Cat owners want their own cats to come and go, and strays and neighbours' cats to stay out. Some must also keep one cat indoors while another goes out. We need a battery-powered cat flap for house doors that knows each cat by its implanted chip and controls entry and exit separately. Either direction may be left free for weeks. The owner must also be able to bar entry, exit, both or neither by hand, even with flat batteries. Cats distrust a flap that they cannot see through. Rain must not run indoors, and the flap must close by itself.

We make pet and household goods, with our own moulding, assembly and test lines. Regular suppliers cover castings, extrusions, turned parts, rubber, pressings, wire goods, electronics, motors and packaging.

| Target or limit | Value |
|---|---|
| Yearly volume | 100,000 |
| Factory cost | €26 at most |
| Free passage | 125 mm wide, 110 mm high at least |
| Door thickness | 4 to 50 mm |
| Door cut-out | 165 mm wide, 171 mm high |
| Hole in glass | 212 mm round; a separate adaptor plate covers it |
| Faces on the door | 235 mm square at most |
| Projection into the room | 90 mm at most |
| Mass with batteries | 1.2 kg at most |
| Push on the barred flap, 30 mm above the opening's lower edge | 40 N |
| Push to open, at the lower edge | 1 N at most |
| Unlocking after the chip is read, with a cat leaning 2.5 N on the flap | 0.5 s at most |
| Battery life at 20 passages a day | 6 months; changed without a tool |
| Chips | ISO 11785, 134.2 kHz |
| Air temperature | -20 to 50 °C |

# The design

**Fitting a cat's passage into the hole**

The cut-out fixes most of the layout. Inside 165 x 171 mm I need a sleeve, an antenna winding and the passage itself. I measure heights from the bottom edge of the indoor housing and depths from the door's indoor face. The opening at the flap is 142.6 mm wide and runs from 37.5 to 173 mm high. The sleeve round the tunnel comes to 160 x 169.4 mm. With square lower corners it would measure about 225 mm across them and miss the 212 mm hole in glass, so I slope the lower corners of the tunnel and sleeve. That brings it to about 207 mm.

The mounting screws must miss the cut-out. At 94.5 mm from the centreline they leave 9 mm of door beside a 6 mm hole, and with bosses and walls the faces become 210 mm square. An outer frame slides along the sleeve, and two M4 screws clamp the door between it and the rear cover. Screws of 30, 50 and 70 mm cover doors from 3 to 60 mm. The tunnel runs 70 mm out from the indoor face, which suits the thickest door.

The frame could be pressed steel, which would be thin and stiff. But a closed metal ring round the passage is a shorted turn in the reader's field, so everything large is plastic. Housing, tunnel, rear cover and outer frame are injection moulded and drawn along the tunnel's axis. Pockets and bosses therefore open to the back, and walls have draft. Walls are mostly 2 mm with ribs, because copper, cells and motors already take about 260 g of the mass limit. The cost aim decides the resin: ASA, which stands sunlight, only for tunnel, rear cover and outer frame, and cheaper ABS indoors.

**Reading a cat from either side**

A chip sits roughly 100 mm behind a cat's nose. For a cat outside with its nose at the flap, the chip is close to the tunnel's mouth, so a 50 mm wide winding on the tunnel, which ends about 10 mm from the chip, suits it. For a cat indoors the chip is about 140 mm from that winding. One coil would be cheaper, but it would serve exit poorly. I add a second coil in a double-walled hood that reaches 77 mm into the room. The coils are in series on one reader. Infrared eyes above the opening, one pair on each side of the flap, wake the reader and tell it the side. A shroud keeps the emitters' light from reaching the receivers directly.

**Barring each direction without using current**

One catch that straddles the flap would bar both directions together, so I need two, one on each side. At mid-height beside the flap they would have a short lever: 50 N applied 98 mm below the hinge gives 50 x 98 / 63 = 78 N. Under the sill the lever is 128 mm and the force 38 N. I put them under the sill, and size for 50 N to have margin on the brief's 40 N. Each catch overlaps the flap by 3.2 mm over 10 mm, so the contact pressure is 38 / 32 = 1.2 MPa. The push passes into the mouldings beside the catches, not into the drives.

Solenoids are simple, but a direction left free would need holding current. Even 50 mA takes 1.2 Ah a day, and a set of AA cells holds about 2.5 Ah. So each catch gets its own bought 6 V gear motor, whose spiral cam presses it down, and a light spring that raises it. The cam ends in a dwell, so it holds the catch down with no current.

A cat leaning with 3 N drags about 1.5 N on a catch. For the indoor one that is 1.5 x 79 / 38 = 3.1 N at the cam, plus 0.2 N from the spring. The cam rises 0.8 mm per radian. With friction of 0.25 at 6.8 mm radius the torque is 3.3 x (0.8 + 1.7) = 8.3 mN m, and the motor is rated at 10. Almost 300 degrees at 270 rpm takes 0.18 s. The catches are acetal, which slides well, and the cams PA6.

The hand lock is separate from the electronics. A dial carries one disc in front of the flap and one behind. The front disc has flats on opposite sides, the rear one on adjacent sides, so four quarter turns give all four states. A round rim rises up to 2.4 mm past the flap's lower edge; a flat lies 0.8 mm below it. A stainless leaf presses about 5 N into each notch.

**The flap and the rain**

The flap is clear polycarbonate for sight and toughness in the cold. Its pane is 2.5 mm thick inside a 7 mm rim, and moulded pivots turn at 168 mm height. Weight closes it, two small magnets centre it, and pile strip fills the edge gap. Stronger magnets would resist draughts better but use up the 1 N opening limit.

The tunnel's floor drops 16.5 mm below the sill toward the outside. The tunnel is one piece right through the sleeve's lip, so no joint crosses its floor. Foam behind the mouth closes the gap, a lip on the flap throws drips clear of the sill's joint, and a gutter under the outdoor catch drains outward.

**Power above the opening**

Two cells would give the 6 V motors half their voltage, so I use four AA cells in series, in two rows above the roof. Motor use is small: 20 passages x 2 turns x 0.2 s x 0.36 A is 0.8 mAh a day even at stall current. That leaves about 0.5 mA on average for everything else over six months. The cells lie in a carrier with the board screwed under it, behind a clip-on cover. Contacts are stamped from brass and nickel-plated; the springs are coiled wire.

Motors, cells, switches, lamp, magnets, strips, screws and nuts are bought to standard sizes.

**Order of assembly**

The housing lies face down. The hood coil goes in on its former, then sill magnet, indoor catch, flap, outdoor catch and springs. The cradle follows with motors, cams, leaf and dial already in it, and is screwed down. Lenses and tunnel come next; the tunnel traps the flap's pivots. The reader with its battery carrier slides in, and the rear cover closes the back with four screws. Cells and battery cover follow. The outer frame, screws and caps go on at the door.

**Check against the brief**

- Volume: suits moulding, stamping and bought drives.
- Cost: not costed, so €26 isn't shown; mouldings, bought parts and assembly have to be priced before tools are ordered. ASA only outdoors, moulding along one axis and stock motors serve it.
- Passage: met, 142.6 mm wide and about 122 mm high between the raised flap and a catch that is still up.
- Door thickness: met, 3 to 60 mm. On a 4 mm panel the tunnel stands 66 mm out of the door, which I accept for one tunnel length.
- Cut-out and glass hole: met, 160 x 169.4 mm and about 207 mm across corners. The 210 mm faces do need the adaptor on glass.
- Faces: met, 210 mm. Projection: met, 77 mm.
- Mass: about 1 kg by estimate, inside the limit; to be weighed.
- Push on the barred flap: to be tested. The catches are lightly loaded, but on the dial alone, which is off centre, I estimate that the far corner springs about 20 mm. The rim overlaps the flap by only 2.4 mm, so the dial's hold isn't shown. A stiffer flap rim, or a second stop across the sill, has to be worked out before release.
- Opening push: estimated at 0.6 N, to be tested.
- Unlocking: 0.18 s at rated speed; to be tested on weak cells. The indoor catch's long arm bends, and if a cat pushes harder than about 6 N it may clear only when the cat eases off.
- Battery life: to be tested. Tool-free change: met.
- Chips: the reader is to work at 134.2 kHz; range to be tested. With a cat on each side at once, series coils cannot tell whose chip answers. So the reader lowers no catch while both pairs of eyes see a cat, and a resident may have to wait. A cat beside the hood is out of the eyes' sight; whether its chip can still be read, and let in a stray, is to be tested.
- Temperature and rain: to be tested.
- Hand lock: missed in part. The dial bars entry, exit or both without power. It cannot lower a catch, so with flat batteries its open position frees a direction only if that catch was already down. So the reader lowers both catches while the cells can still turn the motors, and leaves them down; the voltage is to be found by test. Strays can then enter, and a cat that is kept indoors can get out, until the owner turns the dial or changes the cells. The lamp therefore warns of weak cells well before the catches go down. Cells that are taken out or fail at once can still leave a catch up. That stays open until the dial can press the catches down itself, which needs a linkage that the model lacks. A dial left well between notches stays there; the drum's round lands must become slopes that lead to the nearest notch.
- Closing: missed in a steady draught, otherwise to be tested. One above roughly 10 Pa can hold the flap off centre, and a catch may then rise only at the next lull. A 4 m/s wind gives that (0.6 x 4² = 10 Pa). Question to the buyer: is closing at the next lull enough, or may the push to open exceed 1 N for stronger magnets?

**Flat cells, two cats and a breeze**

The reader's two rules and the lamp's warning have still to be written into its controller, and no flap may be sold without them. Stronger magnets are not in the model that follows. Their size, and the push to open that they cause, have to be worked out from the buyer's answer on draughts. That answer must come before the moulds are cut, as larger magnets need larger pockets.

design.py (build123d, millimetres) builds the pieces and their assembly, and ends with product, the parts list, where each made piece names the folder of its shop programs. Its other words: bodies: what moves as one, the first standing still; joins: how the copies of a body hold; joints: a tree, each at 0 in the pose drawn; after: joints that move first; holds_by: the pair that keeps a setting, or hand, or load; stops: copies that meet at the end of a range; followers: pushed along until they touch; springs: their two ends; cables: drawn only; order: each copy with the way it comes from, and how far; show: about six seconds of the product at work; stands: false if it is held, hung or bolted down; mounted: what a wall, door or bench holds; bends: pressed aside as the other moves; yearly: how many are made in a year; spec: the ratings, loads, sizes and flows of such a product. Part 1 of 2:

FILE: design.py
"""Microchip cat flap with entry and exit control."""
from contextlib import contextmanager
from functools import cache
from math import acos, cos, degrees, dist, radians, sin, sqrt, tan

from build123d import *


# Pieces that are moulded along the tunnel are drawn as seen from the room: x right, y up, z from the door's face into the room.
DOOR = Location(Plane.XZ)
WALL, RIB, PLAY, DRAFT, GATE_FLAT = 2, 1.4, 0.3, 0.6, 0.4
BOTH = (-1, 1)
ADD, CUT, KEEP = Mode.ADD, Mode.SUBTRACT, Mode.INTERSECT

# Housing and hood
SIZE, CORNER, TAPER = 210, 30, 2.5
MIDDLE = SIZE / 2
SEAM, FLAP, BROW, BROW_R, FACE, NOSE, NOSE_LEAN = 6, 28, 35.5, 1500, 41, 77, 3
CROWN, CROWN_R, HOOD_R, EDGE_R, BLEND = 193.5, 700, 27, 2.5, 0.1
MOUTH, ROOT_SIDE, ROOT_FLOOR, ROOT_BLEND = 10, 15, 11, 3
HALF, SILL, ROOF, SILL_R, ROOF_R = 71.3, 37.5, 173, 17, 1.5
BAY, BAY_LIP, NAIL_SLOT, LAMP = 72, 198.5, (24, 0.7), (60, 193)
CORNER_SCREWS = [([(s * x, y) for s in BOTH], end) for x, y, end in ((80, 19, 24), (89, 191, 19))]  # pairs, and where their bosses end
BOSS_D, PILOT, CLEAR, SCREW_D, SCREW_L = 6.2, 2.4, 3.2, 2.9, 13

# Tunnel and frames; the sleeve passes the 165 x 171 door cut-out, and the 212 hole in glass that takes an adaptor
TUNNEL, STEP, FLOOR, FLOOR_HALF, KNEE = 70, 14, 21, 34, 45
COIL_WIDTH, COIL_T, SLEEVE = 50, 1.3, 5.5
GASKET, GASKET_SQUEEZE, SPIGOT, KEY_Y, KEY = (2, 3), 0.8, 1.3, 157, (8, 6)
FLANGE = WALL - TUNNEL + GASKET[1] - GASKET_SQUEEZE
COIL_START = FLANGE + WALL
GUTTER_HALF, GUTTER_LIP, DRAIN_H = 6.9, 21.7, 3.5
FORMER, FORMER_T, FORMER_COIL, FORMER_LEGS, LEAD_Y, LIP_TOP = (40, 59), 1.7, 0.8, (60, 135), 150, 9
PANEL, FRAME_DEPTH, SCREW_SEAT, MOUNT_X = 17, 19, 2.5, 94.5  # set for a 17 mm door
MOUNTS = [(s * MOUNT_X, MIDDLE) for s in BOTH]
FRAME_RIB_Y, FRAME_RIB_X = 45, 35
CAP_D, CAP_H, CAP_FLAT, CAP_RING = 12.5, 4, 5.5, 1.7
NUT, NUT_T, MOUNT_L = 7, 3.2, 30  # DIN 557 M4 square nut
NUT_RIBS, LEAD_X = [MIDDLE + s * 3.15 for s in BOTH], 81

# Flap
HINGE, FLAP_TOP, PIVOT_D, FLAP_T, SEAL_T, SEAL_GAP, TIP_GAP, GROOVE = 168, 170.4, 6, 7, 3, 0.15, 0.8, 4.3
PANE_HALF, PANE_LOW, PANE_HIGH, PANE_T, PAD_HALF, TAB_PITCH = 58, 50.5, 162, 2.5, 8, 12
CRESCENT_R, CRESCENT_SAG, CRESCENT_T = 240, 6.5, 0.6
DRIP_Y, DRIP = 43, 4
MAGNET = (12, 3, 6)  # magnetised along the flap's edge, the two opposite ways, so that they pull from 15 mm off
SWING_IN, SWING_OUT = 99.4, 91.4

# Catches
CATCH_W, CATCH_TOP, CATCH_KNEE, SLOT_HALF, BRIDGE_LOW, BRIDGE_HALF = 10, 41.6, 38, 6.5, 33.5, 7.4
ARM_T, ARM_LOW, ARM_TOP, PIN_D, POST_D, DOWN_STOP, CHEEK = 3, 21, 26.5, 4, 4, 10.1, 2.2
CAM_Y, CAM_Z, CAM_T, CAM_LOW, CAM_HIGH, CAM_TURN, CAM_SET = 25.5, 28.4, 3, 3, 6.8, 300, 24
FINGER = (360 - CAM_TURN) / 2  # half the angle that the cam's finger takes up
ENTRY = dict(pivot=(79, 30.5), cam=40, spring=54, layer=37.2, gap=0.9)  # indoor catch
EXIT = dict(pivot=(52.5, 30.5), cam=20.5, spring=34, layer=33.7, gap=0.3)  # outdoor catch
LEDGE, SPRING_D, SPRING_WIRE = 12, 3.4, 0.2
GEARBOX, MOTOR_L, BUSH_D, SHAFT_D, SHAFT_FLAT, SHAFT_L = (12, 10, 9), 24, 4, 3, 1, 10  # N20 gear motor
MOTOR_Z = CAM_Z + CAM_T - SHAFT_L + 0.1
CRADLE, CRADLE_SCREWS = FLAP - FLAP_T / 2, [(-57, 28), (-14, 28), (65, 15)]
STRIKE = FLAP_T / 2 + 0.4
TIP = FLAP_T / 2 + 1.2  # the catches' faces, which rise clear of a flap that a draught holds off centre
HEEL = 2 * FLAP - FACE + WALL  # where the outdoor catch's back is guided

# Lock dial
DIAL, DIAL_R, DIAL_FLAT, GRIP = (-32, 26.5), 14.25, 11, (24, 7, 4)
STEM_D, STEM_FLAT, STEM_END, DRUM_R, NOTCH = 7, 2.6, 18.5, 7, 17.5  # half a notch's angle
LEAF, LEAF_SPAN, LEAF_VEE, LEAF_BEND, LEAF_PRELOAD = (46, 4.5, 0.5), 42, 2.7, 2.25, 0.8  # bend radius to the strip's middle
LEAF_SEAT = DRUM_R * cos(radians(NOTCH)) + sqrt((LEAF_BEND + (LEAF[2] + RIB) / 2) ** 2 - (DRUM_R * sin(radians(NOTCH))) ** 2)
LEAF_Y = DIAL[1] - LEAF_SEAT + LEAF_BEND * sqrt(2) - LEAF_VEE + LEAF_PRELOAD - LEAF[2] / 2

# Battery bay and board, drawn upright about the middle of the bay; none of it shows
BAY_Y, TRAY_Z, TRAY_T, TRAY_HALF, DECK_Z, DECK_X = -17.5, 190.2, 1.5, 14, 204, 68.5
CELL_D, CELL_L, ROW, BAY_END = 14.3, 50.3, 7.35, 55.6  # AA cell (IEC LR6)
CELL_Z = TRAY_Z + TRAY_T + CELL_D / 2
TROUGH_END, SKIRT = BAY_END - 1.5, 3.2
CONTACT, CONTACT_T, DIMPLE, DIMPLE_D, LEG_W = (11, 12), 0.4, 0.9, 2.4, 1.6
CELL_SPRING_D, CELL_SPRING_WIRE, GUIDE_H = 5.6, 0.6, 6
GUIDE_T, GUIDE_SLOT = 1.9, 1  # the shortest pip of an AA cell (IEC LR6) reaches past the guide to the dimple
CELL_SPRING_L = 2 * (BAY_END - CONTACT_T - CELL_L) - DIMPLE
BOARD_Z, BOARD_T, BOARD_HALF, BOARD_FRONT, BOARD_BACK, BOARD_SCREW = 183, 1.6, 80, -21, 14, 19
BOARD_TOP = BOARD_Z + BOARD_T
EYE_X, EYE_Y, LENS, LENS_SEAT, LENS_T, PRISM_ANGLE, SHROUD_T = 30, 6, (8.4, 19), 175.5, 1.3, 25, 2.2
BUTTON_X, BUTTON_Y, SWITCH_H, KEY_TRAVEL, LAMP_Y, LAMP_PITCH = 62.3, 3, 17, 0.25, -7, 2.54
BUTTON_D, BUTTON_FLANGE, CLIP_W, CLIP_Y = 7, -0.8, 12, -19


def lean(length, angle=DRAFT):
    return length * tan(radians(angle))


def prism(section, z0, z1, draft=DRAFT):
    """The section at z0 drawn out to z1, its walls leaning in by the draft."""
    neutral, solids = Plane((0, 0, z0), z_dir=(0, 0, z1 - z0)), []
    for face in section.faces():
        solid = Solid.extrude(Pos(0, 0, z0) * face, (0, 0, z1 - z0))
        solids.append(solid.draft(solid.faces().filter_by(Plane.XY, reverse=True), neutral, draft) if draft else solid)
    return solids


@contextmanager
def extruded(z0, z1, draft=DRAFT, mode=ADD):
    """A feature: what is sketched inside it is extruded from z0 to z1 with draft."""
    with BuildSketch() as section:
        yield
    add(prism(section.sketch, z0, z1, draft), mode=mode)


def bar(x0, x1, y0, y1, mode=ADD):
    with Locations(((x0 + x1) / 2, (y0 + y1) / 2)):
        Rectangle(abs(x1 - x0), abs(y1 - y0), mode=mode)


def discs(places, d, mode=ADD):
    with Locations(*places):
        Circle(d / 2, mode=mode)


def outline(inset=0):
    with BuildSketch() as s, Locations((0, MIDDLE)):
        RectangleRounded(SIZE - 2 * inset, SIZE - 2 * inset, CORNER - inset)
    return s.sketch


def hood_outline(inset=0, side=None):
    half = MIDDLE - (side or inset)
    with BuildSketch() as s:
        bar(-half, half, inset, SIZE)
        discs([(0, CROWN - CROWN_R)], 2 * (CROWN_R - inset), KEEP)
        fillet(s.vertices().group_by(Axis.Y)[-1], HOOD_R - inset)
        fillet(s.vertices().group_by(Axis.Y)[0], CORNER - inset)
    return s.sketch


def opening(grow=0, top=None):
    with BuildSketch() as s:
        bar(-HALF - grow, HALF + grow, SILL - grow, top or ROOF + grow)
        fillet(s.vertices().group_by(Axis.Y)[-1], ROOF_R + max(grow, 0))
        fillet(s.vertices().group_by(Axis.Y)[0], SILL_R + grow)
    return s.sketch


def bore(grow=0):
    """The tunnel's section, with its dished floor."""
    with BuildSketch() as s:
        Polygon((-FLOOR_HALF, FLOOR), (FLOOR_HALF, FLOOR), (HALF, KNEE), (HALF, ROOF), (-HALF, ROOF), (-HALF, KNEE), align=None)
        fillet(s.vertices().group_by(Axis.Y)[-1], ROOF_R)
        fillet(s.vertices().filter_by_position(Axis.Y, FLOOR - 1, KNEE + 1), 10)
        offset(amount=grow)
    return s.sketch


def skin(z):
    """How far the housing's outside lies inside the frame's outline at depth z."""
    return lean(z - SEAM, TAPER)


def flare(z):
    """How much wider the tunnel is at depth z than at the flap."""
    return lean(FLAP - z)


def nose(back=0):
    """The hood's front, which leans back toward the top."""
    return Plane.XY.offset(NOSE - back).rotated((-NOSE_LEAN, 0, 0))


def hood_mouth(wall=0):
    """The room inside the hood, or with a wall the lining round it."""
    with BuildPart() as p:
        with BuildSketch(Plane.XY.offset(FACE - wall)):
            add(hood_outline(ROOT_FLOOR - wall, ROOT_SIDE - wall))
        with BuildSketch(Plane.XY.offset(NOSE + 1)):
            add(hood_outline(MOUTH - wall))
        loft(ruled=True)
        fillet(p.faces().sort_by(Axis.Z)[0].edges(), ROOT_BLEND + wall)
    return p.part


def brow(back=0, draft=0):
    """The bowed front above the hood, and all that lies behind it."""
    with BuildPart() as p:
        with extruded(BAY_LIP if draft else -1, SIZE + 1, draft):
            discs([(0, BROW_R - BROW)], 2 * (BROW_R - back))
            bar(-SIZE, SIZE, -SIZE, 0, KEEP)
    return p.part


def bay_opening():
    with BuildSketch() as s:
        bar(-BAY - lean(BROW), BAY + lean(BROW), BAY_LIP - lean(BROW), SIZE + 1)
        bar(-NAIL_SLOT[0] / 2, NAIL_SLOT[0] / 2, BAY_LIP - lean(BROW) - NAIL_SLOT[1], SIZE)  # for a fingernail under the cover
    return prism(s.sketch, 0, BROW + 1)


def catch_notch():
    with BuildSketch() as s:
        bar(-SLOT_HALF - 0.5, SLOT_HALF + 0.5, BRIDGE_LOW - 0.5, SILL + 5)
    return prism(s.sketch, FACE + 0.1, FLAP + TIP - PLAY, 3)


def dial_bore():
    with BuildSketch() as s:
        discs([DIAL], 2 * (DIAL_R + PLAY + 0.1))
    return prism(s.sketch, FLAP, FACE + 1.5)


def pivot_sockets():
    """Housing and tunnel each have half of these."""
    return [Solid.make_cylinder(PIVOT_D / 2 + 0.2, 6, Plane((s * (HALF - 1), HINGE, FLAP), z_dir=(s, 0, 0))) for s in BOTH]


def lens_slots(way):
    with BuildSketch() as s, Locations((-EYE_X, ROOF + 1), (EYE_X, ROOF + 1)):
        Rectangle(LENS[0] + PLAY, 6)
    return prism(s.sketch, FLAP, FLAP + way * (LENS[1] + PLAY) / 2, TAPER)


def tunnel_keys(width, play=0):
    """Tongues of the housing that carry the tunnel just under the pivots"""
    with BuildSketch() as s, Locations((0, KEY_Y)), GridLocations(2 * HALF + WALL, 0, 2, 1):
        Rectangle(width, KEY[0] + 2 * play)
    return prism(s.sketch, FLAP, FLAP - KEY[1] - 3 * play, 3)


@cache
def make_housing():
    back, under, in_nose = FACE - WALL, FACE - 0.2, lambda y: NOSE - lean(y, NOSE_LEAN) - WALL
    (lower, lower_end), (upper, upper_end) = CORNER_SCREWS
    bosses = [(lower, under, lower_end), (upper, BROW - 3.5, upper_end), (CRADLE_SCREWS, under, CRADLE + WALL)]
    with BuildPart() as p:
        with extruded(SEAM, FACE, TAPER):
            add(outline())
        add(DOOR.inverse() * brow(), mode=KEEP)
        fillet(p.faces().sort_by(Axis.Z)[-1].edges(), EDGE_R)
        with BuildPart():
            with extruded(SEAM, NOSE + 1, TAPER):
                add(hood_outline(-BLEND))
            with extruded(SEAM, NOSE + 1, TAPER, KEEP):
                add(outline())
        with BuildPart(mode=CUT):
            with extruded(SEAM, FACE, TAPER):
                add(outline(WALL))
            add(DOOR.inverse() * brow(WALL), mode=KEEP)
            with extruded(SEAM, NOSE, TAPER):
                add(hood_outline(WALL))
            split(bisect_by=nose(WALL + 0.5), keep=Keep.BOTTOM)
        # The hood's lining leaves a slot for the indoor coil
        add(hood_mouth(WALL))
        # Ribs back each nut on two sides and fence its screw; the motors' leads lie in a slot
        with extruded(in_nose(MIDDLE), WALL + NUT_T + PLAY, 0.5):
            for s in BOTH:
                for y in NUT_RIBS:
                    bar(s * (HALF + WALL - 0.1), s * (MOUNT_X + 1.5), y - 1.05, y + 1.05)
        with extruded(WALL, 2 * SEAM, 1, CUT), Locations((LEAD_X, MIDDLE)):
            Rectangle(2.7, 12)
        add(hood_mouth(), mode=CUT)
        split(bisect_by=nose(), keep=Keep.BOTTOM)
        fillet(p.faces().filter_by(nose()).sort_by(Axis.Z)[-1].edges(), EDGE_R)
        for y in (MIDDLE - FRAME_RIB_Y, MIDDLE + FRAME_RIB_Y):  # stops for the coil's former
            with extruded(in_nose(y), FORMER[1] + 0.1), Locations((0, y)), GridLocations(SIZE - 14.4, 0, 2, 1):
                Rectangle(7, RIB)
        # Bosses for the rear cover and the cradle
        for places, root, end in bosses:
            with extruded(root, end):
                discs(places, BOSS_D)
        # Pins and spring ledges of the catches
        for lock in (ENTRY, EXIT):
            x = lock["spring"]
            with extruded(under, CRADLE + 0.5, 0.5):
                discs([lock["pivot"]], PIN_D + 0.1)
            with extruded(under, FLAP + STRIKE - PLAY):
                bar(x - 3.4, x + 3.4, LEDGE - 1.5, LEDGE + 1.6)
                bar(x - 2, x + 2, LEDGE, LEDGE + 3, CUT)
        with extruded(under, EXIT["layer"] + ARM_T / 2 + PLAY, 0):
            with Locations(EXIT["pivot"]):
                Rectangle(PIN_D + 3.5, 1.2)
            bar(EXIT["spring"] - 2.5, EXIT["spring"] + 2.5, LEDGE - 1, LEDGE + 1.2)
            bar(SLOT_HALF + 2, SLOT_HALF + 2 + RIB, ARM_TOP, SILL - 1)  # stops the indoor arm's rise, and backs the outdoor arm
        # Reveal round the flap, collar round the dial, and ribs that centre the tunnel and key the lenses
        with extruded(back + 1, FLAP, TAPER):
            add(opening(WALL + skin(SEAM + back + 1 - FLAP)))
        with extruded(under, FLAP + STRIKE):
            discs([DIAL], 2 * (DIAL_R + WALL))
        for s in BOTH:
            with extruded(back + 1, FLAP):
                for y in (MIDDLE - FRAME_RIB_Y, *NUT_RIBS, MIDDLE + FRAME_RIB_Y):
                    bar(s * (HALF + 1), s * (HALF + 8), y - 0.8, y + 0.8)
                bar(s * (EYE_X + 6.4), s * (EYE_X + 6.4 + RIB), ROOF + 1, LENS_SEAT + LENS_T)
            with extruded(back + 1, FLAP - 6):
                for y in (MIDDLE - FRAME_RIB_Y, MIDDLE + FRAME_RIB_Y):
                    bar(s * (HALF + WALL + 0.1), s * (HALF + 9), y - 0.8, y + 0.8)
            # Rails for the battery carrier; the cover's clips slide down the bay's ends and catch under the upper ones
            with extruded(BROW - 3, SEAM, 0.5):
                bar(s * (BAY + 2), s * (BAY + 3.7), TRAY_Z - 1, BAY_LIP + 1)
                bar(s * (BAY - 3), s * (BAY + 3.7), TRAY_Z - 1.7, TRAY_Z - 0.05)
                bar(s * BAY, s * (BAY + 3.7), BAY_LIP, BAY_LIP + 1.7)
                bar(s * BAY, s * (BAY + 1.7), BAY_LIP, SIZE - 1.6)
        with extruded(FACE, FLAP, TAPER, CUT):
            add(opening(skin(SEAM + FACE - FLAP)))
        fillet(p.faces().filter_by(Plane.XY).filter_by_position(Axis.Z, FACE - 0.1, FACE + 0.1)[0].inner_wires()[0].edges(), 1.5)
        add(tunnel_keys(WALL))
        # Bridge between the catches, with the closing magnet under it; cheeks beside the notch tie it to the face
        with extruded(back + 1, FLAP + TIP - PLAY):
            bar(-SLOT_HALF - CHEEK, SLOT_HALF + CHEEK, BRIDGE_LOW - 0.1, SILL - 1)
        with extruded(FLAP + TIP - PLAY, FLAP - STRIKE + PLAY):
            bar(-BRIDGE_HALF, BRIDGE_HALF, BRIDGE_LOW, SILL + 0.04)
        with extruded(FLAP - STRIKE, FLAP - STRIKE + PLAY + MAGNET[2], mode=CUT):
            bar(-MAGNET[0] / 2 - 0.15, MAGNET[0] / 2 + 0.15, BRIDGE_LOW - 1, BRIDGE_LOW + MAGNET[1] + 0.1)
        add(catch_notch() + dial_bore() + bay_opening() + pivot_sockets() + lens_slots(1), mode=CUT)
        with extruded(BROW - 4, BROW, 0, CUT):
            discs([LAMP], 2.8)
        for places, root, end in bosses:
            with extruded(end, min(back, root - 1), 0.5, CUT):
                discs(places, PILOT)
        # Ticks beside the dial
        with extruded(FACE, FACE - 0.3, 0, CUT), Locations(DIAL), PolarLocations(DIAL_R + 4.5, 2):
            Rectangle(4, 1)
    return p.part


def lead_notch():
    with BuildSketch() as s:
        bar(-MIDDLE, 10 - MIDDLE, LEAD_Y - 3, LEAD_Y + 3)
    return prism(s.sketch, FORMER[0] - 2, FORMER[0] + 4, 3)


@cache
def make_former():
    """Carries the indoor coil inside the hood; its legs reach back to the rear cover"""
    rear, front = FORMER
    rim = WALL + 0.2
    with BuildPart() as p:
        with extruded(LIP_TOP + PLAY, rear + 2, TAPER):
            add(hood_outline(rim + skin(LIP_TOP + PLAY)))
        with extruded(LIP_TOP, rear - 2, 1, CUT):
            bar(-SIZE, SIZE, -1, SIZE)
            with Locations(*[(0, y) for y in FORMER_LEGS]):
                Rectangle(3 * SIZE, 10, mode=CUT)
        with extruded(rear + 2, front, TAPER):
            add(hood_outline(rim + 1 + skin(rear + 2)))
        with extruded(LIP_TOP, rear, TAPER, CUT):
            add(hood_outline(rim + FORMER_T + skin(LIP_TOP)))
        with extruded(rear, front, TAPER, CUT):
            add(hood_outline(rim + 1 + FORMER_T + skin(rear)))
        with extruded(rear + 2, rear - 2, mode=CUT):
            bar(-SIZE, SIZE, 0, rim + skin(rear - 2) + GATE_FLAT)
        add(lead_notch(), mode=CUT)
    return p.part


@cache
def make_hood_coil():
    start, end = FORMER[0] + 2, FORMER[1] - 2
    seat = WALL + 1.2 + skin(start)
    with BuildPart() as p:
        with extruded(start, end, TAPER):
            add(hood_outline(seat - FORMER_COIL))
        with extruded(start, end, TAPER, CUT):
            add(hood_outline(seat))
    return p.part


def tunnel_notches():
    """Notches in the tunnel's front edge for the outdoor catch, the bridge, the lock disc, the lenses, the pivots and the keys."""
    with BuildSketch() as catch:
        bar(-GUTTER_HALF - PLAY, GUTTER_HALF + PLAY, GUTTER_LIP, SILL + 1)
    with BuildSketch() as bridge:
        bar(-BRIDGE_HALF - 0.4, BRIDGE_HALF + 0.4, BRIDGE_LOW, SILL + 1)
    with BuildSketch() as dial:
        discs([DIAL], 2 * (DIAL_R + PLAY + 0.3))
    notches = [prism(s.sketch, FLAP, end, 3)[0] for s, end in ((catch, HEEL), (bridge, FLAP - STRIKE - 0.1), (dial, FLAP - STRIKE - WALL - 0.8))]
    return notches + lens_slots(-1) + pivot_sockets() + tunnel_keys(2 * WALL, 0.1)


def drain():
    """Falls from under the outdoor catch to the tunnel's floor"""
    floor = FLOOR - flare(-STEP)
    with BuildPart() as p:
        for top, end in ((SILL - WALL - flare(-STEP), HEEL - WALL), (floor + DRAIN_H, CRADLE - PLAY - 1.2)):
            with extruded(-STEP, end):
                bar(-GUTTER_HALF, GUTTER_HALF, floor, top)
    return p.part


@cache
def make_tunnel():
    """Its mouth runs out through the sleeve's lip, so that no joint crosses the floor; a shoulder limits the gasket's squeeze."""
    with BuildPart() as p:
        for wall, end in ((SPIGOT, -TUNNEL), (WALL, WALL - TUNNEL + PLAY), (WALL, WALL - STEP)):
            with extruded(FLANGE, end):
                add(bore(wall + flare(FLANGE)))
        with extruded(WALL - STEP, FLAP):
            add(opening(WALL + flare(WALL - STEP)))
        with extruded(FLANGE, COIL_START):
            add(bore(SLEEVE - PLAY))
            bar(-SIZE, SIZE, 0, FLOOR - SLEEVE + PLAY + GATE_FLAT, CUT)
        # Fins under the sill keep the motors in their cradle
        with extruded(1 - STEP, MOTOR_Z - MOTOR_L - 1 - PLAY):
            for lock in (ENTRY, EXIT):
                bar(lock["cam"] - 0.7, lock["cam"] + 0.7, CAM_Y - 0.5, SILL - 1)
        # Gutter round the outdoor catch: its back wall guides the catch, its lip is the down stop
        with extruded(WALL - STEP, CRADLE - PLAY):
            bar(-GUTTER_HALF - WALL, GUTTER_HALF + WALL, FLOOR - WALL - flare(WALL - STEP), SILL - 1)
        with extruded(-TUNNEL, -STEP, mode=CUT):
            add(bore(flare(-TUNNEL)))
        with extruded(-STEP, FLAP, mode=CUT):
            add(opening(flare(-STEP)))
        add([drain(), *tunnel_notches()], mode=CUT)
    return p.part


@cache
def make_gasket():
    """Drawn at its free thickness: the sleeve's lip squeezes it, and it presses the tunnel against the housing"""
    with BuildPart() as p, extruded(FLANGE, FLANGE - GASKET[1], 0):
        add(bore(WALL + flare(FLANGE) + GASKET[0]))
        add(bore(WALL + flare(FLANGE)), mode=CUT)
    return p.part


@cache
def make_tunnel_coil():
    with BuildPart() as p:
        for grow, mode in ((COIL_T, ADD), (0, CUT)):
            with extruded(COIL_START, COIL_START + COIL_WIDTH, mode=mode):
                add(bore(WALL + grow + flare(COIL_START)))
    return p.part

@cache
def make_rear_cover():
    with BuildPart() as p:
        with extruded(SEAM, 0, 1):
            add(outline())
        fillet(p.faces().sort_by(Axis.Z)[0].edges(), 1)
        with extruded(SEAM, WALL, 1, CUT):
            add(outline(WALL))
        # Lip that registers in the housing
        for inset, start, end in ((1, WALL, SEAM), (WALL + 0.2, SEAM, LIP_TOP)):
            with extruded(start, end, TAPER):
                add(outline(inset))
                bar(-SIZE, SIZE, BOARD_Z - inset, SIZE, CUT)
        with extruded(LIP_TOP, WALL, 1, CUT):
            add(outline(WALL + RIB + 0.2))
        with extruded(0, -TUNNEL, 1):
            add(bore(SLEEVE + WALL + lean(TUNNEL, 1)))
        with extruded(WALL, WALL - TUNNEL, 1, CUT):
            add(bore(SLEEVE + lean(TUNNEL, 1)))
        with extruded(-TUNNEL, WALL - TUNNEL, 0, CUT):
            add(bore(SPIGOT + flare(FLANGE) + 0.15))
        with extruded(WALL, -BAY_Y - TRAY_HALF - 0.1), Locations((0, CELL_Z - 2)), GridLocations(2 * BUTTON_X, 0, 2, 1):  # stops behind the battery carrier
            Rectangle(RIB, 12)
        # Screw wells and nut pockets
        for places, end in CORNER_SCREWS:
            with extruded(WALL, end):
                discs(places, 9.6)
            with extruded(0, end - WALL, mode=CUT):
                discs(places, 6.6)
            with extruded(0, end, 0, CUT):
                discs(places, CLEAR)
        with extruded(WALL, WALL + 3, 0), Locations(*MOUNTS):
            RectangleRounded(NUT + 3, NUT + 3, 1.5)
            Rectangle(NUT + 0.3, NUT + 0.3, mode=CUT)
            with PolarLocations(NUT / 2 + 0.55, 4):  # crush ribs
                Circle(0.6)
        with extruded(0, WALL, 0, CUT):
            discs(MOUNTS, 4.5)
    return p.part


@cache
def make_outer_frame():
    """Drawn with its rim on z = 0."""
    end, hole = -FRAME_DEPTH, SLEEVE + WALL + lean(TUNNEL, 1) + 0.4
    with BuildPart() as p:
        with extruded(0, end, TAPER):
            add(outline())
        fillet(p.faces().sort_by(Axis.Z)[0].edges(), 3)
        with BuildPart(mode=CUT):
            with extruded(0, end + WALL, TAPER):
                add(outline(WALL))
            with extruded(end, 0, 1, CUT):
                add(bore(hole + WALL + lean(FRAME_DEPTH, 1)))
        with extruded(end + 1, -1), Locations((0, MIDDLE)):
            with GridLocations(0, 2 * FRAME_RIB_Y, 1, 2):
                Rectangle(SIZE - 3, RIB)
            with GridLocations(2 * FRAME_RIB_X, 0, 2, 1):
                Rectangle(RIB, SIZE - 3)
        with extruded(end + 1, end + CAP_H + WALL, 1), Locations(*MOUNTS):
            Circle(CAP_D / 2 + 1.8)
            Rectangle(RIB, CAP_D + 10)
        with extruded(end + 1, 0):  # the bosses bear on the door, level with the rim
            discs(MOUNTS, 11.6)
        with extruded(end, 0, 1, CUT):
            add(bore(hole + lean(FRAME_DEPTH, 1)))
        for d, z, draft in ((CAP_D, end + CAP_H, 0), (8.8, -SCREW_SEAT, DRAFT), (4.5, 0, 0)):
            with extruded(end, z, draft, CUT):
                discs(MOUNTS, d)
    return p.part


@cache
def make_cap():
    """A soft plug with a barbed ring; its flat leaves a slot to pry it out by"""
    with BuildPart() as p:
        with extruded(0, CAP_RING, 0):
            Circle(CAP_D / 2 - 0.1)
        for start, end, draft in ((CAP_RING, CAP_H - 1, 0), (CAP_H - 1, CAP_H, 25)):
            with extruded(start, end, draft):
                Circle(CAP_D / 2 + 0.25)
        with extruded(0, CAP_H, 0, CUT):
            bar(-CAP_D, CAP_D, -CAP_D, -CAP_FLAT)
        with extruded(CAP_H, 1.4, 1, CUT):
            Circle(CAP_FLAT - 1.1)
    return p.part


def tab_places():
    """Where the tabs that hold the seal stand round the flap's edge, in turn in front of it and behind it."""
    x, y, r = HALF - SILL_R, SILL + SILL_R, SILL_R - GROOVE
    half = [(PAD_HALF + (k + 0.5) * TAB_PITCH, SILL + GROOVE, 0) for k in range(4)]
    half += [(x + r * cos(radians(45)), y - r * sin(radians(45)), 45)]
    half += [(HALF - GROOVE, y + (k + 0.5) * TAB_PITCH - 1, 90) for k in range(9)]
    return [[Location((s * u, v), s * turn) for u, v, turn in half[first::2] for s in BOTH] for first in (0, 1)]


@cache
def make_flap():
    """Drawn in place in x and y, with its middle plane on z = 0."""
    top, face, land, edge = FLAP_TOP, FLAP_T / 2, SEAL_T / 2, HALF - GROOVE

    def pane(grow):
        with BuildSketch() as s:
            bar(-PANE_HALF - grow, PANE_HALF + grow, PANE_LOW - grow, PANE_HIGH + grow)
            fillet(s.vertices().group_by(Axis.Y)[-1], 2 + grow)
            fillet(s.vertices().group_by(Axis.Y)[0], 7 + grow)
        return s.sketch

    with BuildPart() as p:
        with extruded(-land, land, 0):
            add(opening(-GROOVE, top))
        for s, tabs in zip((1, -1), tab_places()):
            with extruded(s * land, s * face, 10):
                add(opening(-GROOVE, top))
            with extruded(s * land, s * face, 3):
                with Locations(*tabs):
                    Rectangle(TAB_PITCH - 1.4, 2 * GROOVE)
                add(opening(-TIP_GAP), mode=KEEP)
                add(opening(-GROOVE - 1), mode=CUT)
            # Pad on which the catches bear
            with extruded(0, s * face, 1):
                bar(-PAD_HALF, PAD_HALF, SILL + TIP_GAP, SILL + GROOVE + 1)
        # Raised rim, hollow from behind
        with extruded(face, PANE_T / 2, 30, CUT):
            add(pane(lean(face - PANE_T / 2, 30)))
        fillet(p.faces().sort_by(Axis.Z)[-1].inner_wires()[0].edges(), 2)
        with extruded(-face, -PANE_T / 2, 5, CUT):
            add(opening(-GROOVE - 2.2, top - 2.2))
        with BuildPart(mode=CUT):
            with extruded(-face, face - 2.2, 5):
                add(opening(-GROOVE - 2.2, top - 2.2))
            with extruded(face, -face, 5, CUT):
                add(pane(3.2))
        # Crescent along the top of the pane
        with extruded(PANE_T / 2, PANE_T / 2 + CRESCENT_T, 45):
            discs([(0, PANE_HIGH - CRESCENT_SAG + CRESCENT_R)], 2 * CRESCENT_R)
            bar(-PANE_HALF - 1, PANE_HALF + 1, 0, PANE_HIGH + 2.5, KEEP)
        # A lip sheds rain clear of the sill's gaps
        with extruded(-land, -face - DRIP, 1):
            bar(SILL_R - HALF, HALF - SILL_R, DRIP_Y, SILL + GROOVE + 2.4)
        # Pivots with their knuckles
        for s in BOTH:
            with BuildSketch(Plane.YZ.offset(s * (edge - 1.5))), Locations((HINGE, 0)):
                Circle(PIVOT_D / 2)
            extrude(amount=s * (GROOVE + 4))
            with BuildSketch(Plane.YZ.offset(s * (HALF - 0.4))), Locations((HINGE, 0)):
                Circle(4.3)
            extrude(amount=-s * WALL)
        with extruded(-face, MAGNET[2] - face, mode=CUT):  # magnet pocket
            bar(-MAGNET[0] / 2 - 0.12, MAGNET[0] / 2 + 0.12, SILL + WALL - 0.12, SILL + WALL + MAGNET[1] + 0.12)
    return p.part


@cache
def make_seal():
    """Pile strip as it lies round one half of the flap; it stops just short of the opening, so that the magnets can centre the flap."""
    with BuildPart() as p, extruded(-SEAL_T / 2, SEAL_T / 2, 0):
        add(opening(-SEAL_GAP))
        add(opening(-GROOVE), mode=CUT)
        bar(PAD_HALF + 0.2, SIZE, 0, HINGE - 4.5, KEEP)
    return p.part


@cache
def make_top_seal():
    """Pile strip 3 high, as the roof presses it."""
    with BuildPart() as p, extruded(-SEAL_T / 2, SEAL_T / 2, 0):
        bar(GROOVE + 1.7 - HALF, HALF - GROOVE - 1.7, FLAP_TOP, ROOF)
    return p.part


@cache
def make_magnet():
    with BuildPart() as p:
        Box(*MAGNET)
    return p.part


def post(lock):
    """Where a catch's post rests, just clear of its cam."""
    r = CAM_LOW + POST_D / 2 + lock["gap"]
    return lock["cam"] + r * sin(radians(CAM_SET)), CAM_Y - r * cos(radians(CAM_SET))


def travel(lock):
    """The angles through which a catch and its cam turn to release the flap."""
    near, far = CAM_LOW + POST_D / 2 + lock["gap"], CAM_HIGH + POST_D / 2
    arm, span = dist(lock["pivot"], post(lock)), dist(lock["pivot"], (lock["cam"], CAM_Y))
    corner = lambda a, b, opposite: degrees(acos((a * a + b * b - opposite * opposite) / (2 * a * b)))
    return corner(arm, span, far) - corner(arm, span, near), CAM_TURN + corner(span, near, arm) - corner(span, far, arm)


def catch_slope(way):
    """What lies over a catch's sloped back, on the room's side (1) or the tunnel's (-1)."""
    tip, heel = FLAP + way * (TIP + 0.5), FLAP + way * (FACE - WALL - PLAY - FLAP)
    with BuildPart() as p:
        with BuildSketch(Plane.YZ):
            Polygon((CATCH_TOP, tip), (CATCH_TOP + 50, tip), (CATCH_TOP + 50, heel + way * 50), (CATCH_KNEE, heel + way * 50), (CATCH_KNEE, heel), align=None)
        extrude(amount=SIZE, both=True)
    return p.part


def arm_fittings(lock):
    """The cam's post, the long hub and the spring's spigot of a catch"""
    rear = lock["layer"] - ARM_T / 2
    with BuildPart() as p:
        with extruded(rear + 1, CAM_Z, 0.5):
            discs([post(lock)], POST_D)
        chamfer(p.faces().sort_by(Axis.Z)[0].edges(), 0.6)
        with extruded(rear, CRADLE + WALL + PLAY, 0.5):
            discs([lock["pivot"]], PIN_D + 3.2)
        with BuildSketch(Plane.XZ.offset(-ARM_LOW - 1)), Locations((lock["spring"], lock["layer"])):
            Circle(SPRING_D / 2 - 0.5)
        extrude(amount=3)
    return p.part


def hub_bore(lock):
    """Tapers like the housing's pin"""
    with BuildSketch() as s:
        discs([lock["pivot"]], PIN_D + 0.35)
    return prism(s.sketch, FACE, CRADLE, 0.5)


@cache
def make_indoor_catch():
    lock, half = ENTRY, CATCH_W / 2
    (x, y), front = lock["pivot"], lock["layer"] + ARM_T / 2
    with BuildPart() as p:
        with extruded(front - ARM_T, front, 0):
            Polygon((0, ARM_LOW), (x - 20, ARM_LOW), (x + 1, y - 2.5), (x - 1, y + 2.5), (x - 21, ARM_TOP), (0, ARM_TOP), align=None)
            discs([lock["pivot"]], PIN_D + 3.6)
            discs([post(lock)], POST_D + 1.6)
        add(arm_fittings(lock))
        with extruded(front - ARM_T, EXIT["layer"] - ARM_T / 2):  # stiffens the long post
            discs([post(lock)], POST_D + 0.6)
        with extruded(front, FLAP + TIP):
            bar(-half, half, ARM_LOW - 3, CATCH_TOP)
        add([catch_slope(1), *hub_bore(lock)], mode=CUT)
        with extruded(FLAP + TIP, front - WALL, 2, CUT):  # cored
            bar(WALL - half, half - WALL, ARM_LOW + 0.5, BRIDGE_LOW + 3)
    return p.part


CRANK_TOP, CRANK_T = BRIDGE_LOW - 0.9, 3.3


@cache
def make_outdoor_catch():
    """Cranked round the indoor catch and under the bridge, to stand behind the flap"""
    lock, half = EXIT, CATCH_W / 2
    front, heel = lock["layer"] + ARM_T / 2, HEEL + PLAY
    high, low = CRANK_TOP, CRANK_TOP - 4.5
    with BuildPart() as p:
        with extruded(front - ARM_T, front, 0):
            bar(SLOT_HALF, lock["pivot"][0], low, high)
            bar(SLOT_HALF + CHEEK + 0.8, SLOT_HALF + 7, low, SILL - WALL - lean(front - FLAP, TAPER))  # stops under the sill
            Polygon((lock["cam"], ARM_LOW), (lock["spring"] + 2.5, ARM_LOW), (lock["spring"] + 2.5, low), (lock["cam"] - 6, low), align=None)
            discs([lock["pivot"]], PIN_D + 3.6)
            discs([post(lock)], POST_D + 1.6)
        add(arm_fittings(lock))
        with extruded(front - ARM_T, CAM_Z + CAM_T, 0):
            bar(SLOT_HALF, SLOT_HALF + CRANK_T, high - CRANK_T, high)
        with extruded(CAM_Z + CAM_T, CAM_Z - 0.5):
            bar(-half, SLOT_HALF + CRANK_T, high - CRANK_T, high)
        with extruded(CAM_Z + CAM_T, heel):
            bar(-half, half, high - CRANK_T, high)
        with BuildSketch(Plane.YZ):  # the crank's top rises toward the head, for draft
            Polygon((high, CAM_Z + CAM_T), (high + 0.4, FLAP - TIP), (high - 1, FLAP - TIP), (high - 1, CAM_Z + CAM_T), align=None)
        extrude(amount=half - 0.1, both=True)
        with extruded(FLAP - TIP, heel):
            bar(0.1 - half, half - 0.1, high - 1, CATCH_TOP)
        add([catch_slope(-1), *hub_bore(lock)], mode=CUT)
        with extruded(heel, FLAP - TIP - WALL, 2, CUT):
            bar(WALL - half, half - WALL, high - 1, SILL - 0.5)
    return p.part


def shaft_section(grow=0):
    Circle(SHAFT_D / 2 + grow)
    bar(-SHAFT_D, SHAFT_D, SHAFT_FLAT + grow, SHAFT_D, CUT)


@cache
def make_cam():
    """A spiral that ends in a dwell, and a finger that meets the post at both ends of the turn"""
    start, end, tip = 10, CAM_TURN - 25, CAM_HIGH + POST_D / 2 + 0.3
    at = lambda turn, r, aside=0: Vector(aside, -r).rotate(Axis.Z, -FINGER - turn)
    with BuildPart() as p:
        with extruded(0, CAM_T, 0):
            with BuildLine() as flank:
                Spline(*[at(start + (end - start) * k / 14, CAM_LOW + (CAM_HIGH - CAM_LOW) * k / 14) for k in range(15)])
                RadiusArc(at(end, CAM_HIGH), at(CAM_TURN + FINGER, CAM_HIGH), CAM_HIGH)
                Line(at(CAM_TURN + FINGER, CAM_HIGH), at(CAM_TURN, CAM_LOW))
                RadiusArc(at(CAM_TURN, CAM_LOW), at(start, CAM_LOW), CAM_LOW)
            make_face(flank.edges())
            Polygon(at(0, 1, POST_D / 2), at(0, tip, POST_D / 2), at(CAM_TURN, tip, -POST_D / 2), at(CAM_TURN, CAM_HIGH - 1, -POST_D / 2), at(CAM_TURN, CAM_LOW), align=None)
        with extruded(0, CRADLE - CAM_Z):
            Circle(CAM_LOW - 0.2)
        with extruded(CRADLE - CAM_Z, CAM_T, 0, CUT):
            shaft_section(-0.025)
    return p.part


@cache
def make_motor():
    width, height, length = GEARBOX
    with BuildPart() as p:
        with extruded(0, -length, 0):
            Rectangle(width, height)
        with extruded(-length, -MOTOR_L, 0):
            Circle(width / 2)
            Rectangle(2 * width, height, mode=KEEP)
        with extruded(-MOTOR_L - 1, 0.7, 0):
            Circle(BUSH_D / 2)
        with extruded(-MOTOR_L, -MOTOR_L - 1.5, 0), GridLocations(9, 0, 2, 1):
            Rectangle(0.4, 1.6)
        with extruded(1 - length, 0.7, 0, CUT):
            Circle(SHAFT_D / 2 + 0.02)
    return p.part


@cache
def make_motor_shaft():
    with BuildPart() as p:
        with extruded(1.1 - GEARBOX[2], 2, 0):
            Circle(SHAFT_D / 2)
        with extruded(2, SHAFT_L, 0):
            shaft_section()
    return p.part


@cache
def make_cradle():
    """Carries the motors, the dial and its detent under the sill"""
    front, top, low, far, cup = CRADLE + WALL, SILL - WALL - 0.4, 8, FLAP + STRIKE - PLAY - 0.1, MOTOR_Z - GEARBOX[2] - 1
    motors, pivots = [(lock["cam"], CAM_Y) for lock in (ENTRY, EXIT)], [lock["pivot"] for lock in (ENTRY, EXIT)]
    with BuildPart() as p:
        with extruded(CRADLE, front, 0):
            Polygon((-62, 18), (-50, low), (68, low), (82, 30), (82, top), (-62, top), align=None)
            discs(pivots, PIN_D + 4.6)
            bar(-BRIDGE_HALF - 0.4, BRIDGE_HALF + 0.4, ARM_LOW, SILL, CUT)
        # Fills the sill between the dial's discs, and runs on as ribs that carry the dial's load to the screws
        with extruded(CRADLE, far):
            discs([DIAL], 2 * DIAL_R)
            bar(-SIZE, SIZE, top - 0.1, SILL, KEEP)
            for s in BOTH:
                bar(DIAL[0] + s * 5.5, DIAL[0] + s * 23.5, top - 1.8, top)
        # Backs the foot of the indoor catch when a cat pushes, and stops its fall
        with extruded(front, FLAP + TIP - PLAY - 0.1), GridLocations(CATCH_W - 2, 0, 2, 1):
            bar(-0.8, 0.8, DOWN_STOP - 1, ARM_LOW)
        with extruded(front, ENTRY["layer"], 0.5):
            bar(-SLOT_HALF, SLOT_HALF, DOWN_STOP - 1.6, DOWN_STOP)
        # Cups that enclose the motors' gears, and ribs that carry the catch's load to the screws
        with extruded(CRADLE, cup), Locations(*motors):
            RectangleRounded(GEARBOX[0] + 2 * WALL + 0.4, GEARBOX[1] + 2 * WALL + 0.4, WALL)
        with extruded(CRADLE, CRADLE - 7):
            bar(-49, 67, low + 0.5, low + 0.5 + RIB)
            bar(-16, GUTTER_HALF + 3.5, FLOOR - 2.8 - RIB, FLOOR - 2.8)
        for end, grow in ((MOTOR_Z, 0.45), (CRADLE, -1.5)):
            with extruded(cup, end, mode=CUT), Locations(*motors):
                Rectangle(GEARBOX[0] + grow, GEARBOX[1] + 0.45)
        for lock in (ENTRY, EXIT):
            with extruded(front, lock["layer"] - SPRING_D / 2 - 0.1):
                bar(lock["spring"] - 1, lock["spring"] + 1, LEDGE + PLAY, LEDGE + 2.5)
        # Slots for the ends of the detent leaf
        with extruded(front, far):
            for s in BOTH:
                bar(DIAL[0] + s * LEAF_SPAN / 2, DIAL[0] + s * (LEAF[0] / 2 + 1.7), LEAF_Y - 1.5, LEAF_Y + 2.8)
            with Locations((DIAL[0], LEAF_Y + 0.65)):
                Rectangle(LEAF[0] + 0.4, 1.3, mode=CUT)
        with extruded(CRADLE, front, 0, CUT):
            discs(motors, 2 * CAM_LOW + 0.5)
            discs([DIAL], STEM_D + 0.3)
            discs(CRADLE_SCREWS, CLEAR + 0.2)
        with extruded(FACE, CRADLE, mode=CUT):
            discs(pivots, PIN_D + 0.5)
    return p.part


def stem_key(grow=0):
    """Two flats at right angles, so that the lock disc goes on one way only"""
    Circle(STEM_D / 2 + grow)
    bar(-STEM_D, STEM_FLAT + grow, -STEM_D, STEM_FLAT + grow, KEEP)


@cache
def make_dial():
    """Its round sides bar the flap from swinging in; the flats let it pass."""
    rear, (length, width, high) = FLAP + STRIKE, GRIP

    def disc(inset=0):
        Circle(DIAL_R - inset)
        Rectangle(3 * DIAL_R, 2 * (DIAL_FLAT - inset), mode=KEEP)

    with BuildPart() as p:
        with extruded(rear, FACE):
            disc()
        with extruded(FACE, FACE + high, 12):
            SlotOverall(length, width)
        fillet(p.faces().sort_by(Axis.Z)[-1].edges(), 2)
        fillet(p.faces().filter_by(Plane.XY).sort_by(Axis.Z)[-2].inner_wires()[0].edges(), 1)
        with extruded(FACE, FACE - 0.3, 0, CUT):
            Polygon((-4.5, 5.5), (4.5, 5.5), (0, 9.8), align=None)
            Polygon((-2.6, 6.3), (2.6, 6.3), (0, 8.7), align=None, mode=CUT)
        # Cored from behind; the detent leaf drops into the four notches of a drum round the stem
        with extruded(rear, FACE - WALL, mode=CUT):
            disc(WALL)
        with extruded(FACE - WALL, FACE + high - WALL, 10, CUT):
            SlotOverall(length - 4.5, width - 4.5)
            Rectangle(STEM_D + 0.6, width, mode=CUT)
        with extruded(FACE - WALL, CRADLE + WALL + PLAY, 0.5):
            Circle(STEM_D / 2 + 0.2)
            with PolarLocations(0, 4):
                SlotArc(Edge.make_circle(DRUM_R, start_angle=NOTCH, end_angle=90 - NOTCH), RIB + 0.2)
                Rectangle(DRUM_R, RIB, 45, (Align.MIN, Align.CENTER))
        with BuildSketch(Plane.XZ), Locations((DRUM_R + RIB / 2, CRADLE + WALL + PLAY)):  # a lead-in for the leaf
            Polygon((-1.5, -0.3), (0.3, -0.3), (0.3, 1.5), align=None)
        revolve(mode=CUT)
        with extruded(CRADLE + WALL + PLAY, FLAP - STRIKE, 0):
            Circle(STEM_D / 2)
        with extruded(FLAP - STRIKE, STEM_END):
            stem_key()
        with extruded(STEM_END, FACE + high - WALL, 0.5, CUT):
            Circle(PILOT / 2)
    return p.part


@cache
def make_lock_disc():
    """Keyed to the dial behind the flap; its round sides bar the flap from swinging out"""
    front = FLAP - STRIKE
    with BuildPart() as p:
        with extruded(front, front - WALL - 0.5, 0):
            Circle(DIAL_R)
            bar(-DIAL_FLAT, DIAL_R, -DIAL_R, DIAL_FLAT, KEEP)
        with extruded(front, STEM_END - WALL, 2):
            Circle(STEM_D / 2 + WALL)
        with extruded(front, STEM_END, mode=CUT):
            stem_key(0.08)
        with extruded(front, 0, 0, CUT):
            Circle(CLEAR / 2)
    return p.part


@cache
def make_leaf():
    """A strip with a V nose, drawn free"""
    length, width, thickness = LEAF
    with BuildPart() as p:
        with BuildSketch(Plane.XZ.shift_origin((0, 0, thickness / 2))):
            with BuildLine():
                FilletPolyline((-length / 2, 0), (-LEAF_VEE, 0), (0, LEAF_VEE), (LEAF_VEE, 0), (length / 2, 0), radius=LEAF_BEND)
            trace(line_width=thickness)
        extrude(amount=width / 2, both=True)
    return p.part


def coil_spring(outer, wire, length):
    with BuildPart() as p, extruded(0, length, 0):
        Circle(outer / 2)
        Circle(outer / 2 - wire, mode=CUT)
    return p.part


def make_catch_spring():
    return coil_spring(SPRING_D, SPRING_WIRE, ARM_LOW - LEDGE)


def make_cell_spring():
    return coil_spring(CELL_SPRING_D, CELL_SPRING_WIRE, CELL_SPRING_L)


CONTACTS = [(s * (BAY_END - CONTACT_T / 2), r * ROW) for s in BOTH for r in BOTH]
BUTTONS = [(s * BUTTON_X, BUTTON_Y) for s in BOTH]
BOARD_SCREWS = [(s * BOARD_SCREW, 0) for s in BOTH]
WIRE_PADS = {s: [(s * (BOARD_HALF - 3), y) for y in (-9, -4, 1, 6)] for s in BOTH}  # coils on the left, motors on the right
EYES = [(s * EYE_X, -FLAP - BAY_Y + r * EYE_Y) for s in BOTH for r in BOTH]


def lamp_window():
    with BuildSketch() as s:
        bar(LAMP[0] - 2.4, LAMP[0] + 2.4, -TRAY_HALF - 1, WALL - TRAY_HALF + 0.5)
    return prism(s.sketch, TRAY_Z, LAMP[1] + 2.2, 3)

@cache
def make_carrier():
    """Holds four AA cells in two rows, between the decks of the buttons"""
    floor, clip = TRAY_Z + TRAY_T, CLIP_Y - BAY_Y
    with BuildPart() as p:
        with extruded(TRAY_Z, floor + 2.3):
            Rectangle(2 * BAY_END + 1, 2 * TRAY_HALF)
        with BuildSketch(Plane.YZ), Locations((-ROW, floor + CELL_D / 2 + 0.2), (ROW, floor + CELL_D / 2 + 0.2)):
            Circle(CELL_D / 2 + 0.2)
        extrude(amount=TROUGH_END, both=True, mode=CUT)
        # Skirts under the edges, and troughs that run into the guides, keep the tray straight against the cell springs
        with extruded(TRAY_Z, TRAY_Z - SKIRT), GridLocations(0, 2 * TRAY_HALF - RIB, 1, 2):
            Rectangle(2 * (BAY_END + RIB), RIB)
        for s in BOTH:
            with extruded(floor + 2.3, floor, 0, CUT):
                bar(s * TROUGH_END, s * (BAY_END + 1), -TRAY_HALF, TRAY_HALF)
            with extruded(TRAY_Z, DECK_Z, 0.5):
                bar(s * BAY_END, s * DECK_X, -TRAY_HALF, TRAY_HALF)
            # Ears that ride in the housing's rails and keep the cover's clip between them
            with extruded(TRAY_Z, BAY_LIP - 0.1):
                for r in BOTH:
                    y = clip + r * (CLIP_W / 2 + PLAY)
                    bar(s * (DECK_X - 1), s * (BAY + 1.8), y, y + r * WALL)
            with extruded(BAY_LIP, BAY_LIP - 1.4, 45, CUT):  # lead-in
                bar(s * (DECK_X + 0.1), s * (BAY + 4), clip - CLIP_W / 2 - 1.7, clip + CLIP_W / 2 + 1.7)
            # Guides for the contacts
            with extruded(floor, floor + GUIDE_H):
                bar(s * (BAY_END - GUIDE_T), s * (BAY_END + 0.5), -TRAY_HALF + 0.1, TRAY_HALF - 0.1)
                for r in BOTH:
                    bar(s * (BAY_END - GUIDE_SLOT), s * (BAY_END + 1), r * ROW - CONTACT[0] / 2 - 0.1, r * ROW + CONTACT[0] / 2 + 0.1, CUT)
                    bar(s * (BAY_END - 3), s * BAY_END, r * ROW - 4.3, r * ROW + 4.3, CUT)
            with extruded(TRAY_Z, DECK_Z - TRAY_T, 0.5, CUT):
                bar(s * (BAY_END + RIB), s * (DECK_X - RIB), RIB - TRAY_HALF, TRAY_HALF - RIB)
        with extruded(TRAY_Z, BOARD_TOP):
            discs(BOARD_SCREWS, BOSS_D)
            with GridLocations(2 * BAY_END - 14, 0, 2, 1):
                Rectangle(RIB, 2 * TRAY_HALF - 12)
        with extruded(BOARD_TOP, CELL_Z, 0.5, CUT):
            discs(BOARD_SCREWS, PILOT)
        with extruded(DECK_Z - TRAY_T, DECK_Z, 0, CUT):
            discs(BUTTONS, BUTTON_D + 0.5)
        with extruded(TRAY_Z, floor, 0, CUT), Locations(*[(x - 0.3 * (1 if x > 0 else -1), y) for x, y in CONTACTS]):
            Rectangle(1, LEG_W + 0.6)
        add(lamp_window(), mode=CUT)
    return p.part


def contact_blank(link=False):
    """The flat of a battery contact: a plate with a leg that is soldered in the board. The link is two, bridged over their guide."""
    foot, toe, (w, h) = -CELL_D / 2, BOARD_Z - 1 - CELL_Z, CONTACT
    right = [(LEG_W / 2, toe), (LEG_W / 2, foot), (w / 2, foot), (w / 2, foot + h)]
    if link:
        right = [(ROW - w / 2, foot + GUIDE_H + 0.5), *[(ROW - x, y) for x, y in right[2::-1]], *[(ROW + x, y) for x, y in right]]
    return right + [(-x, y) for x, y in right[::-1]]


def contact(blank, dimples):
    with BuildPart() as p:
        with extruded(0, CONTACT_T, 0):
            fillet(Polygon(*blank, align=None).vertices(), 0.3)
        for z, mode in ((CONTACT_T, ADD), (0, CUT)):
            with extruded(z, z + DIMPLE, 45, mode):
                discs(dimples, DIMPLE_D + 2 * DIMPLE)
    return p.part


@cache
def make_contact():
    return contact(contact_blank(), [(0, 0)])


@cache
def make_link():
    return contact(contact_blank(link=True), [(-ROW, 0), (ROW, 0)])


@cache
def make_cell():
    with BuildPart() as p:
        with extruded(0, CELL_L - 1.2, 0):
            Circle(CELL_D / 2)
        chamfer(p.edges().filter_by(GeomType.CIRCLE), 0.4)
        with extruded(0, CELL_L, 0):
            Circle(2.55)
    return p.part


@cache
def make_battery_cover():
    """Drawn upright, in its place on the housing."""
    low, clip_low = BAY_LIP + PLAY, BAY_LIP - 2.5
    top = Plane(origin=(0, -SEAM, SIZE)).rotated((TAPER, 0, 0))
    with BuildPart() as p:
        with extruded(low, SIZE):
            bar(-BAY + 0.1, BAY - 0.1, -FACE, -SEAM - 0.15)
        add(brow(0, DRAFT), mode=KEEP)
        split(bisect_by=top, keep=Keep.BOTTOM)
        fillet(p.faces().sort_by(Axis.Z)[-1].edges().sort_by(Axis.Y)[0], EDGE_R)
        add(cover_room(), mode=CUT)
        with extruded(SIZE - RIB, CELL_Z + CELL_D / 2 + PLAY), Locations((0, BAY_Y - ROW), (0, BAY_Y + ROW)):  # hold the cells down
            Rectangle(2 * CELL_L, 1.2)
        # Clips at the ends, and feet that stand on the decks
        for s in BOTH:
            with BuildPart():
                with BuildSketch(Plane.XZ.offset(-CLIP_Y)):
                    clip = [(-1.6, SIZE - RIB), (-1.4, clip_low), (-0.4, clip_low), (0.6, BAY_LIP - 1.1), (0.6, BAY_LIP - 0.7), (-0.1, BAY_LIP), (-0.25, SIZE - RIB)]
                    Polygon(*[(s * (BAY + x), z) for x, z in clip], align=None)
                extrude(amount=CLIP_W, both=True)
                with extruded(SIZE, clip_low, mode=KEEP), Locations((0, CLIP_Y)):
                    Rectangle(SIZE, CLIP_W)
            with extruded(SIZE - RIB, DECK_Z), Locations((s * BUTTON_X, -SEAM - 2), (s * BUTTON_X, 8 - BROW)):
                Rectangle(6, 1.2)
    return p.part


def cover_room():
    with BuildPart() as p:
        add(brow(WALL - 0.2, DRAFT))
        split(bisect_by=Plane(origin=(0, -SEAM, SIZE - WALL + 0.2)).rotated((TAPER, 0, 0)), keep=Keep.BOTTOM)
    return p.part


@cache
def make_board():
    with BuildPart() as p, extruded(0, BOARD_T, 0):
        Polygon(*board_outline(), align=None)
        discs(BOARD_SCREWS, CLEAR, CUT)
        discs(CONTACTS, LEG_W + 0.4, CUT)
        discs([(LAMP[0] + s * LAMP_PITCH / 2, LAMP_Y) for s in BOTH], 0.9, CUT)
    return p.part


def board_outline():
    """Wider in the middle, where it reaches over the flap into the hood."""
    right = [(45, BOARD_FRONT), (53, 0.5 - TRAY_HALF), (BOARD_HALF, 0.5 - TRAY_HALF), (BOARD_HALF, BOARD_BACK)]
    return right + [(-x, y) for x, y in right[::-1]]


@cache
def make_shroud():
    """Four cones that keep the emitters' light from the receivers"""
    low = LENS_SEAT + LENS_T + 0.2 - BOARD_Z
    with BuildPart() as p:
        with extruded(0, -SHROUD_T, 0):
            Rectangle(2 * BOARD_SCREW + 8, 8)
            for s in BOTH:
                bar(s * (BOARD_SCREW + 3), s * (EYE_X + 4), EYES[0][1] - 4, 4)
            discs(BOARD_SCREWS, CLEAR, CUT)
        with extruded(0, low, 1):
            discs(EYES, 7.8)
        with extruded(low, 0, 5, CUT):
            discs(EYES, 5.4)
    return p.part


@cache
def make_lens():
    """Plugs its slot in the roof. Two prisms turn the beams 12 degrees toward the middle (+x) and 12 away from the flap"""
    low, wide, long = ROOF + 0.2 - LENS_SEAT, LENS[0] / 2, LENS[1] / 2
    end = wide - lean(long, TAPER)
    with BuildPart() as p:
        with extruded(0, LENS_T, 0), Locations((1, 0)):  # the flange goes in one way only
            RectangleRounded(LENS[0] + 5.6, LENS[1] + 2.4, 1)
        with extruded(0, low, 2):
            Polygon((wide, 0), (end, long), (-end, long), (-wide, 0), (-end, -long), (end, -long), align=None)
        for r in BOTH:
            with BuildPart(mode=CUT):
                with extruded(low, LENS_T, 1):
                    discs([(0, r * EYE_Y)], 5)
                split(bisect_by=Plane((0, r * EYE_Y, low + 1.35), z_dir=Vector(1, r, 0).normalized() * lean(1, PRISM_ANGLE) + (0, 0, 1)), keep=Keep.BOTTOM)
    return p.part


@cache
def make_switch():
    with BuildPart() as p:
        with extruded(0, 3.5, 0):
            Rectangle(6, 6)
        with extruded(1.5, 3.5, 0, CUT):
            Circle(1.8)
    return p.part


@cache
def make_switch_stem():
    with BuildPart() as p, extruded(1.5 + KEY_TRAVEL, SWITCH_H, 0):
        Circle(1.75)
    return p.part


@cache
def make_button():
    """Sits on the switch's stem, whose top is at z = 0; its flange keeps it under the deck"""
    deck = DECK_Z - BOARD_TOP - SWITCH_H
    with BuildPart() as p:
        with extruded(BUTTON_FLANGE, deck + 1.3, 1):
            Circle(BUTTON_D / 2)
        fillet(p.faces().sort_by(Axis.Z)[-1].edges(), 0.8)
        with extruded(BUTTON_FLANGE, deck - TRAY_T - 0.5, 1):
            Circle(BUTTON_D / 2 + 0.8)
        with extruded(BUTTON_FLANGE, -3, 1):
            Circle(3)
        with extruded(-3, 0, 0, CUT):
            Circle(1.85)
    return p.part
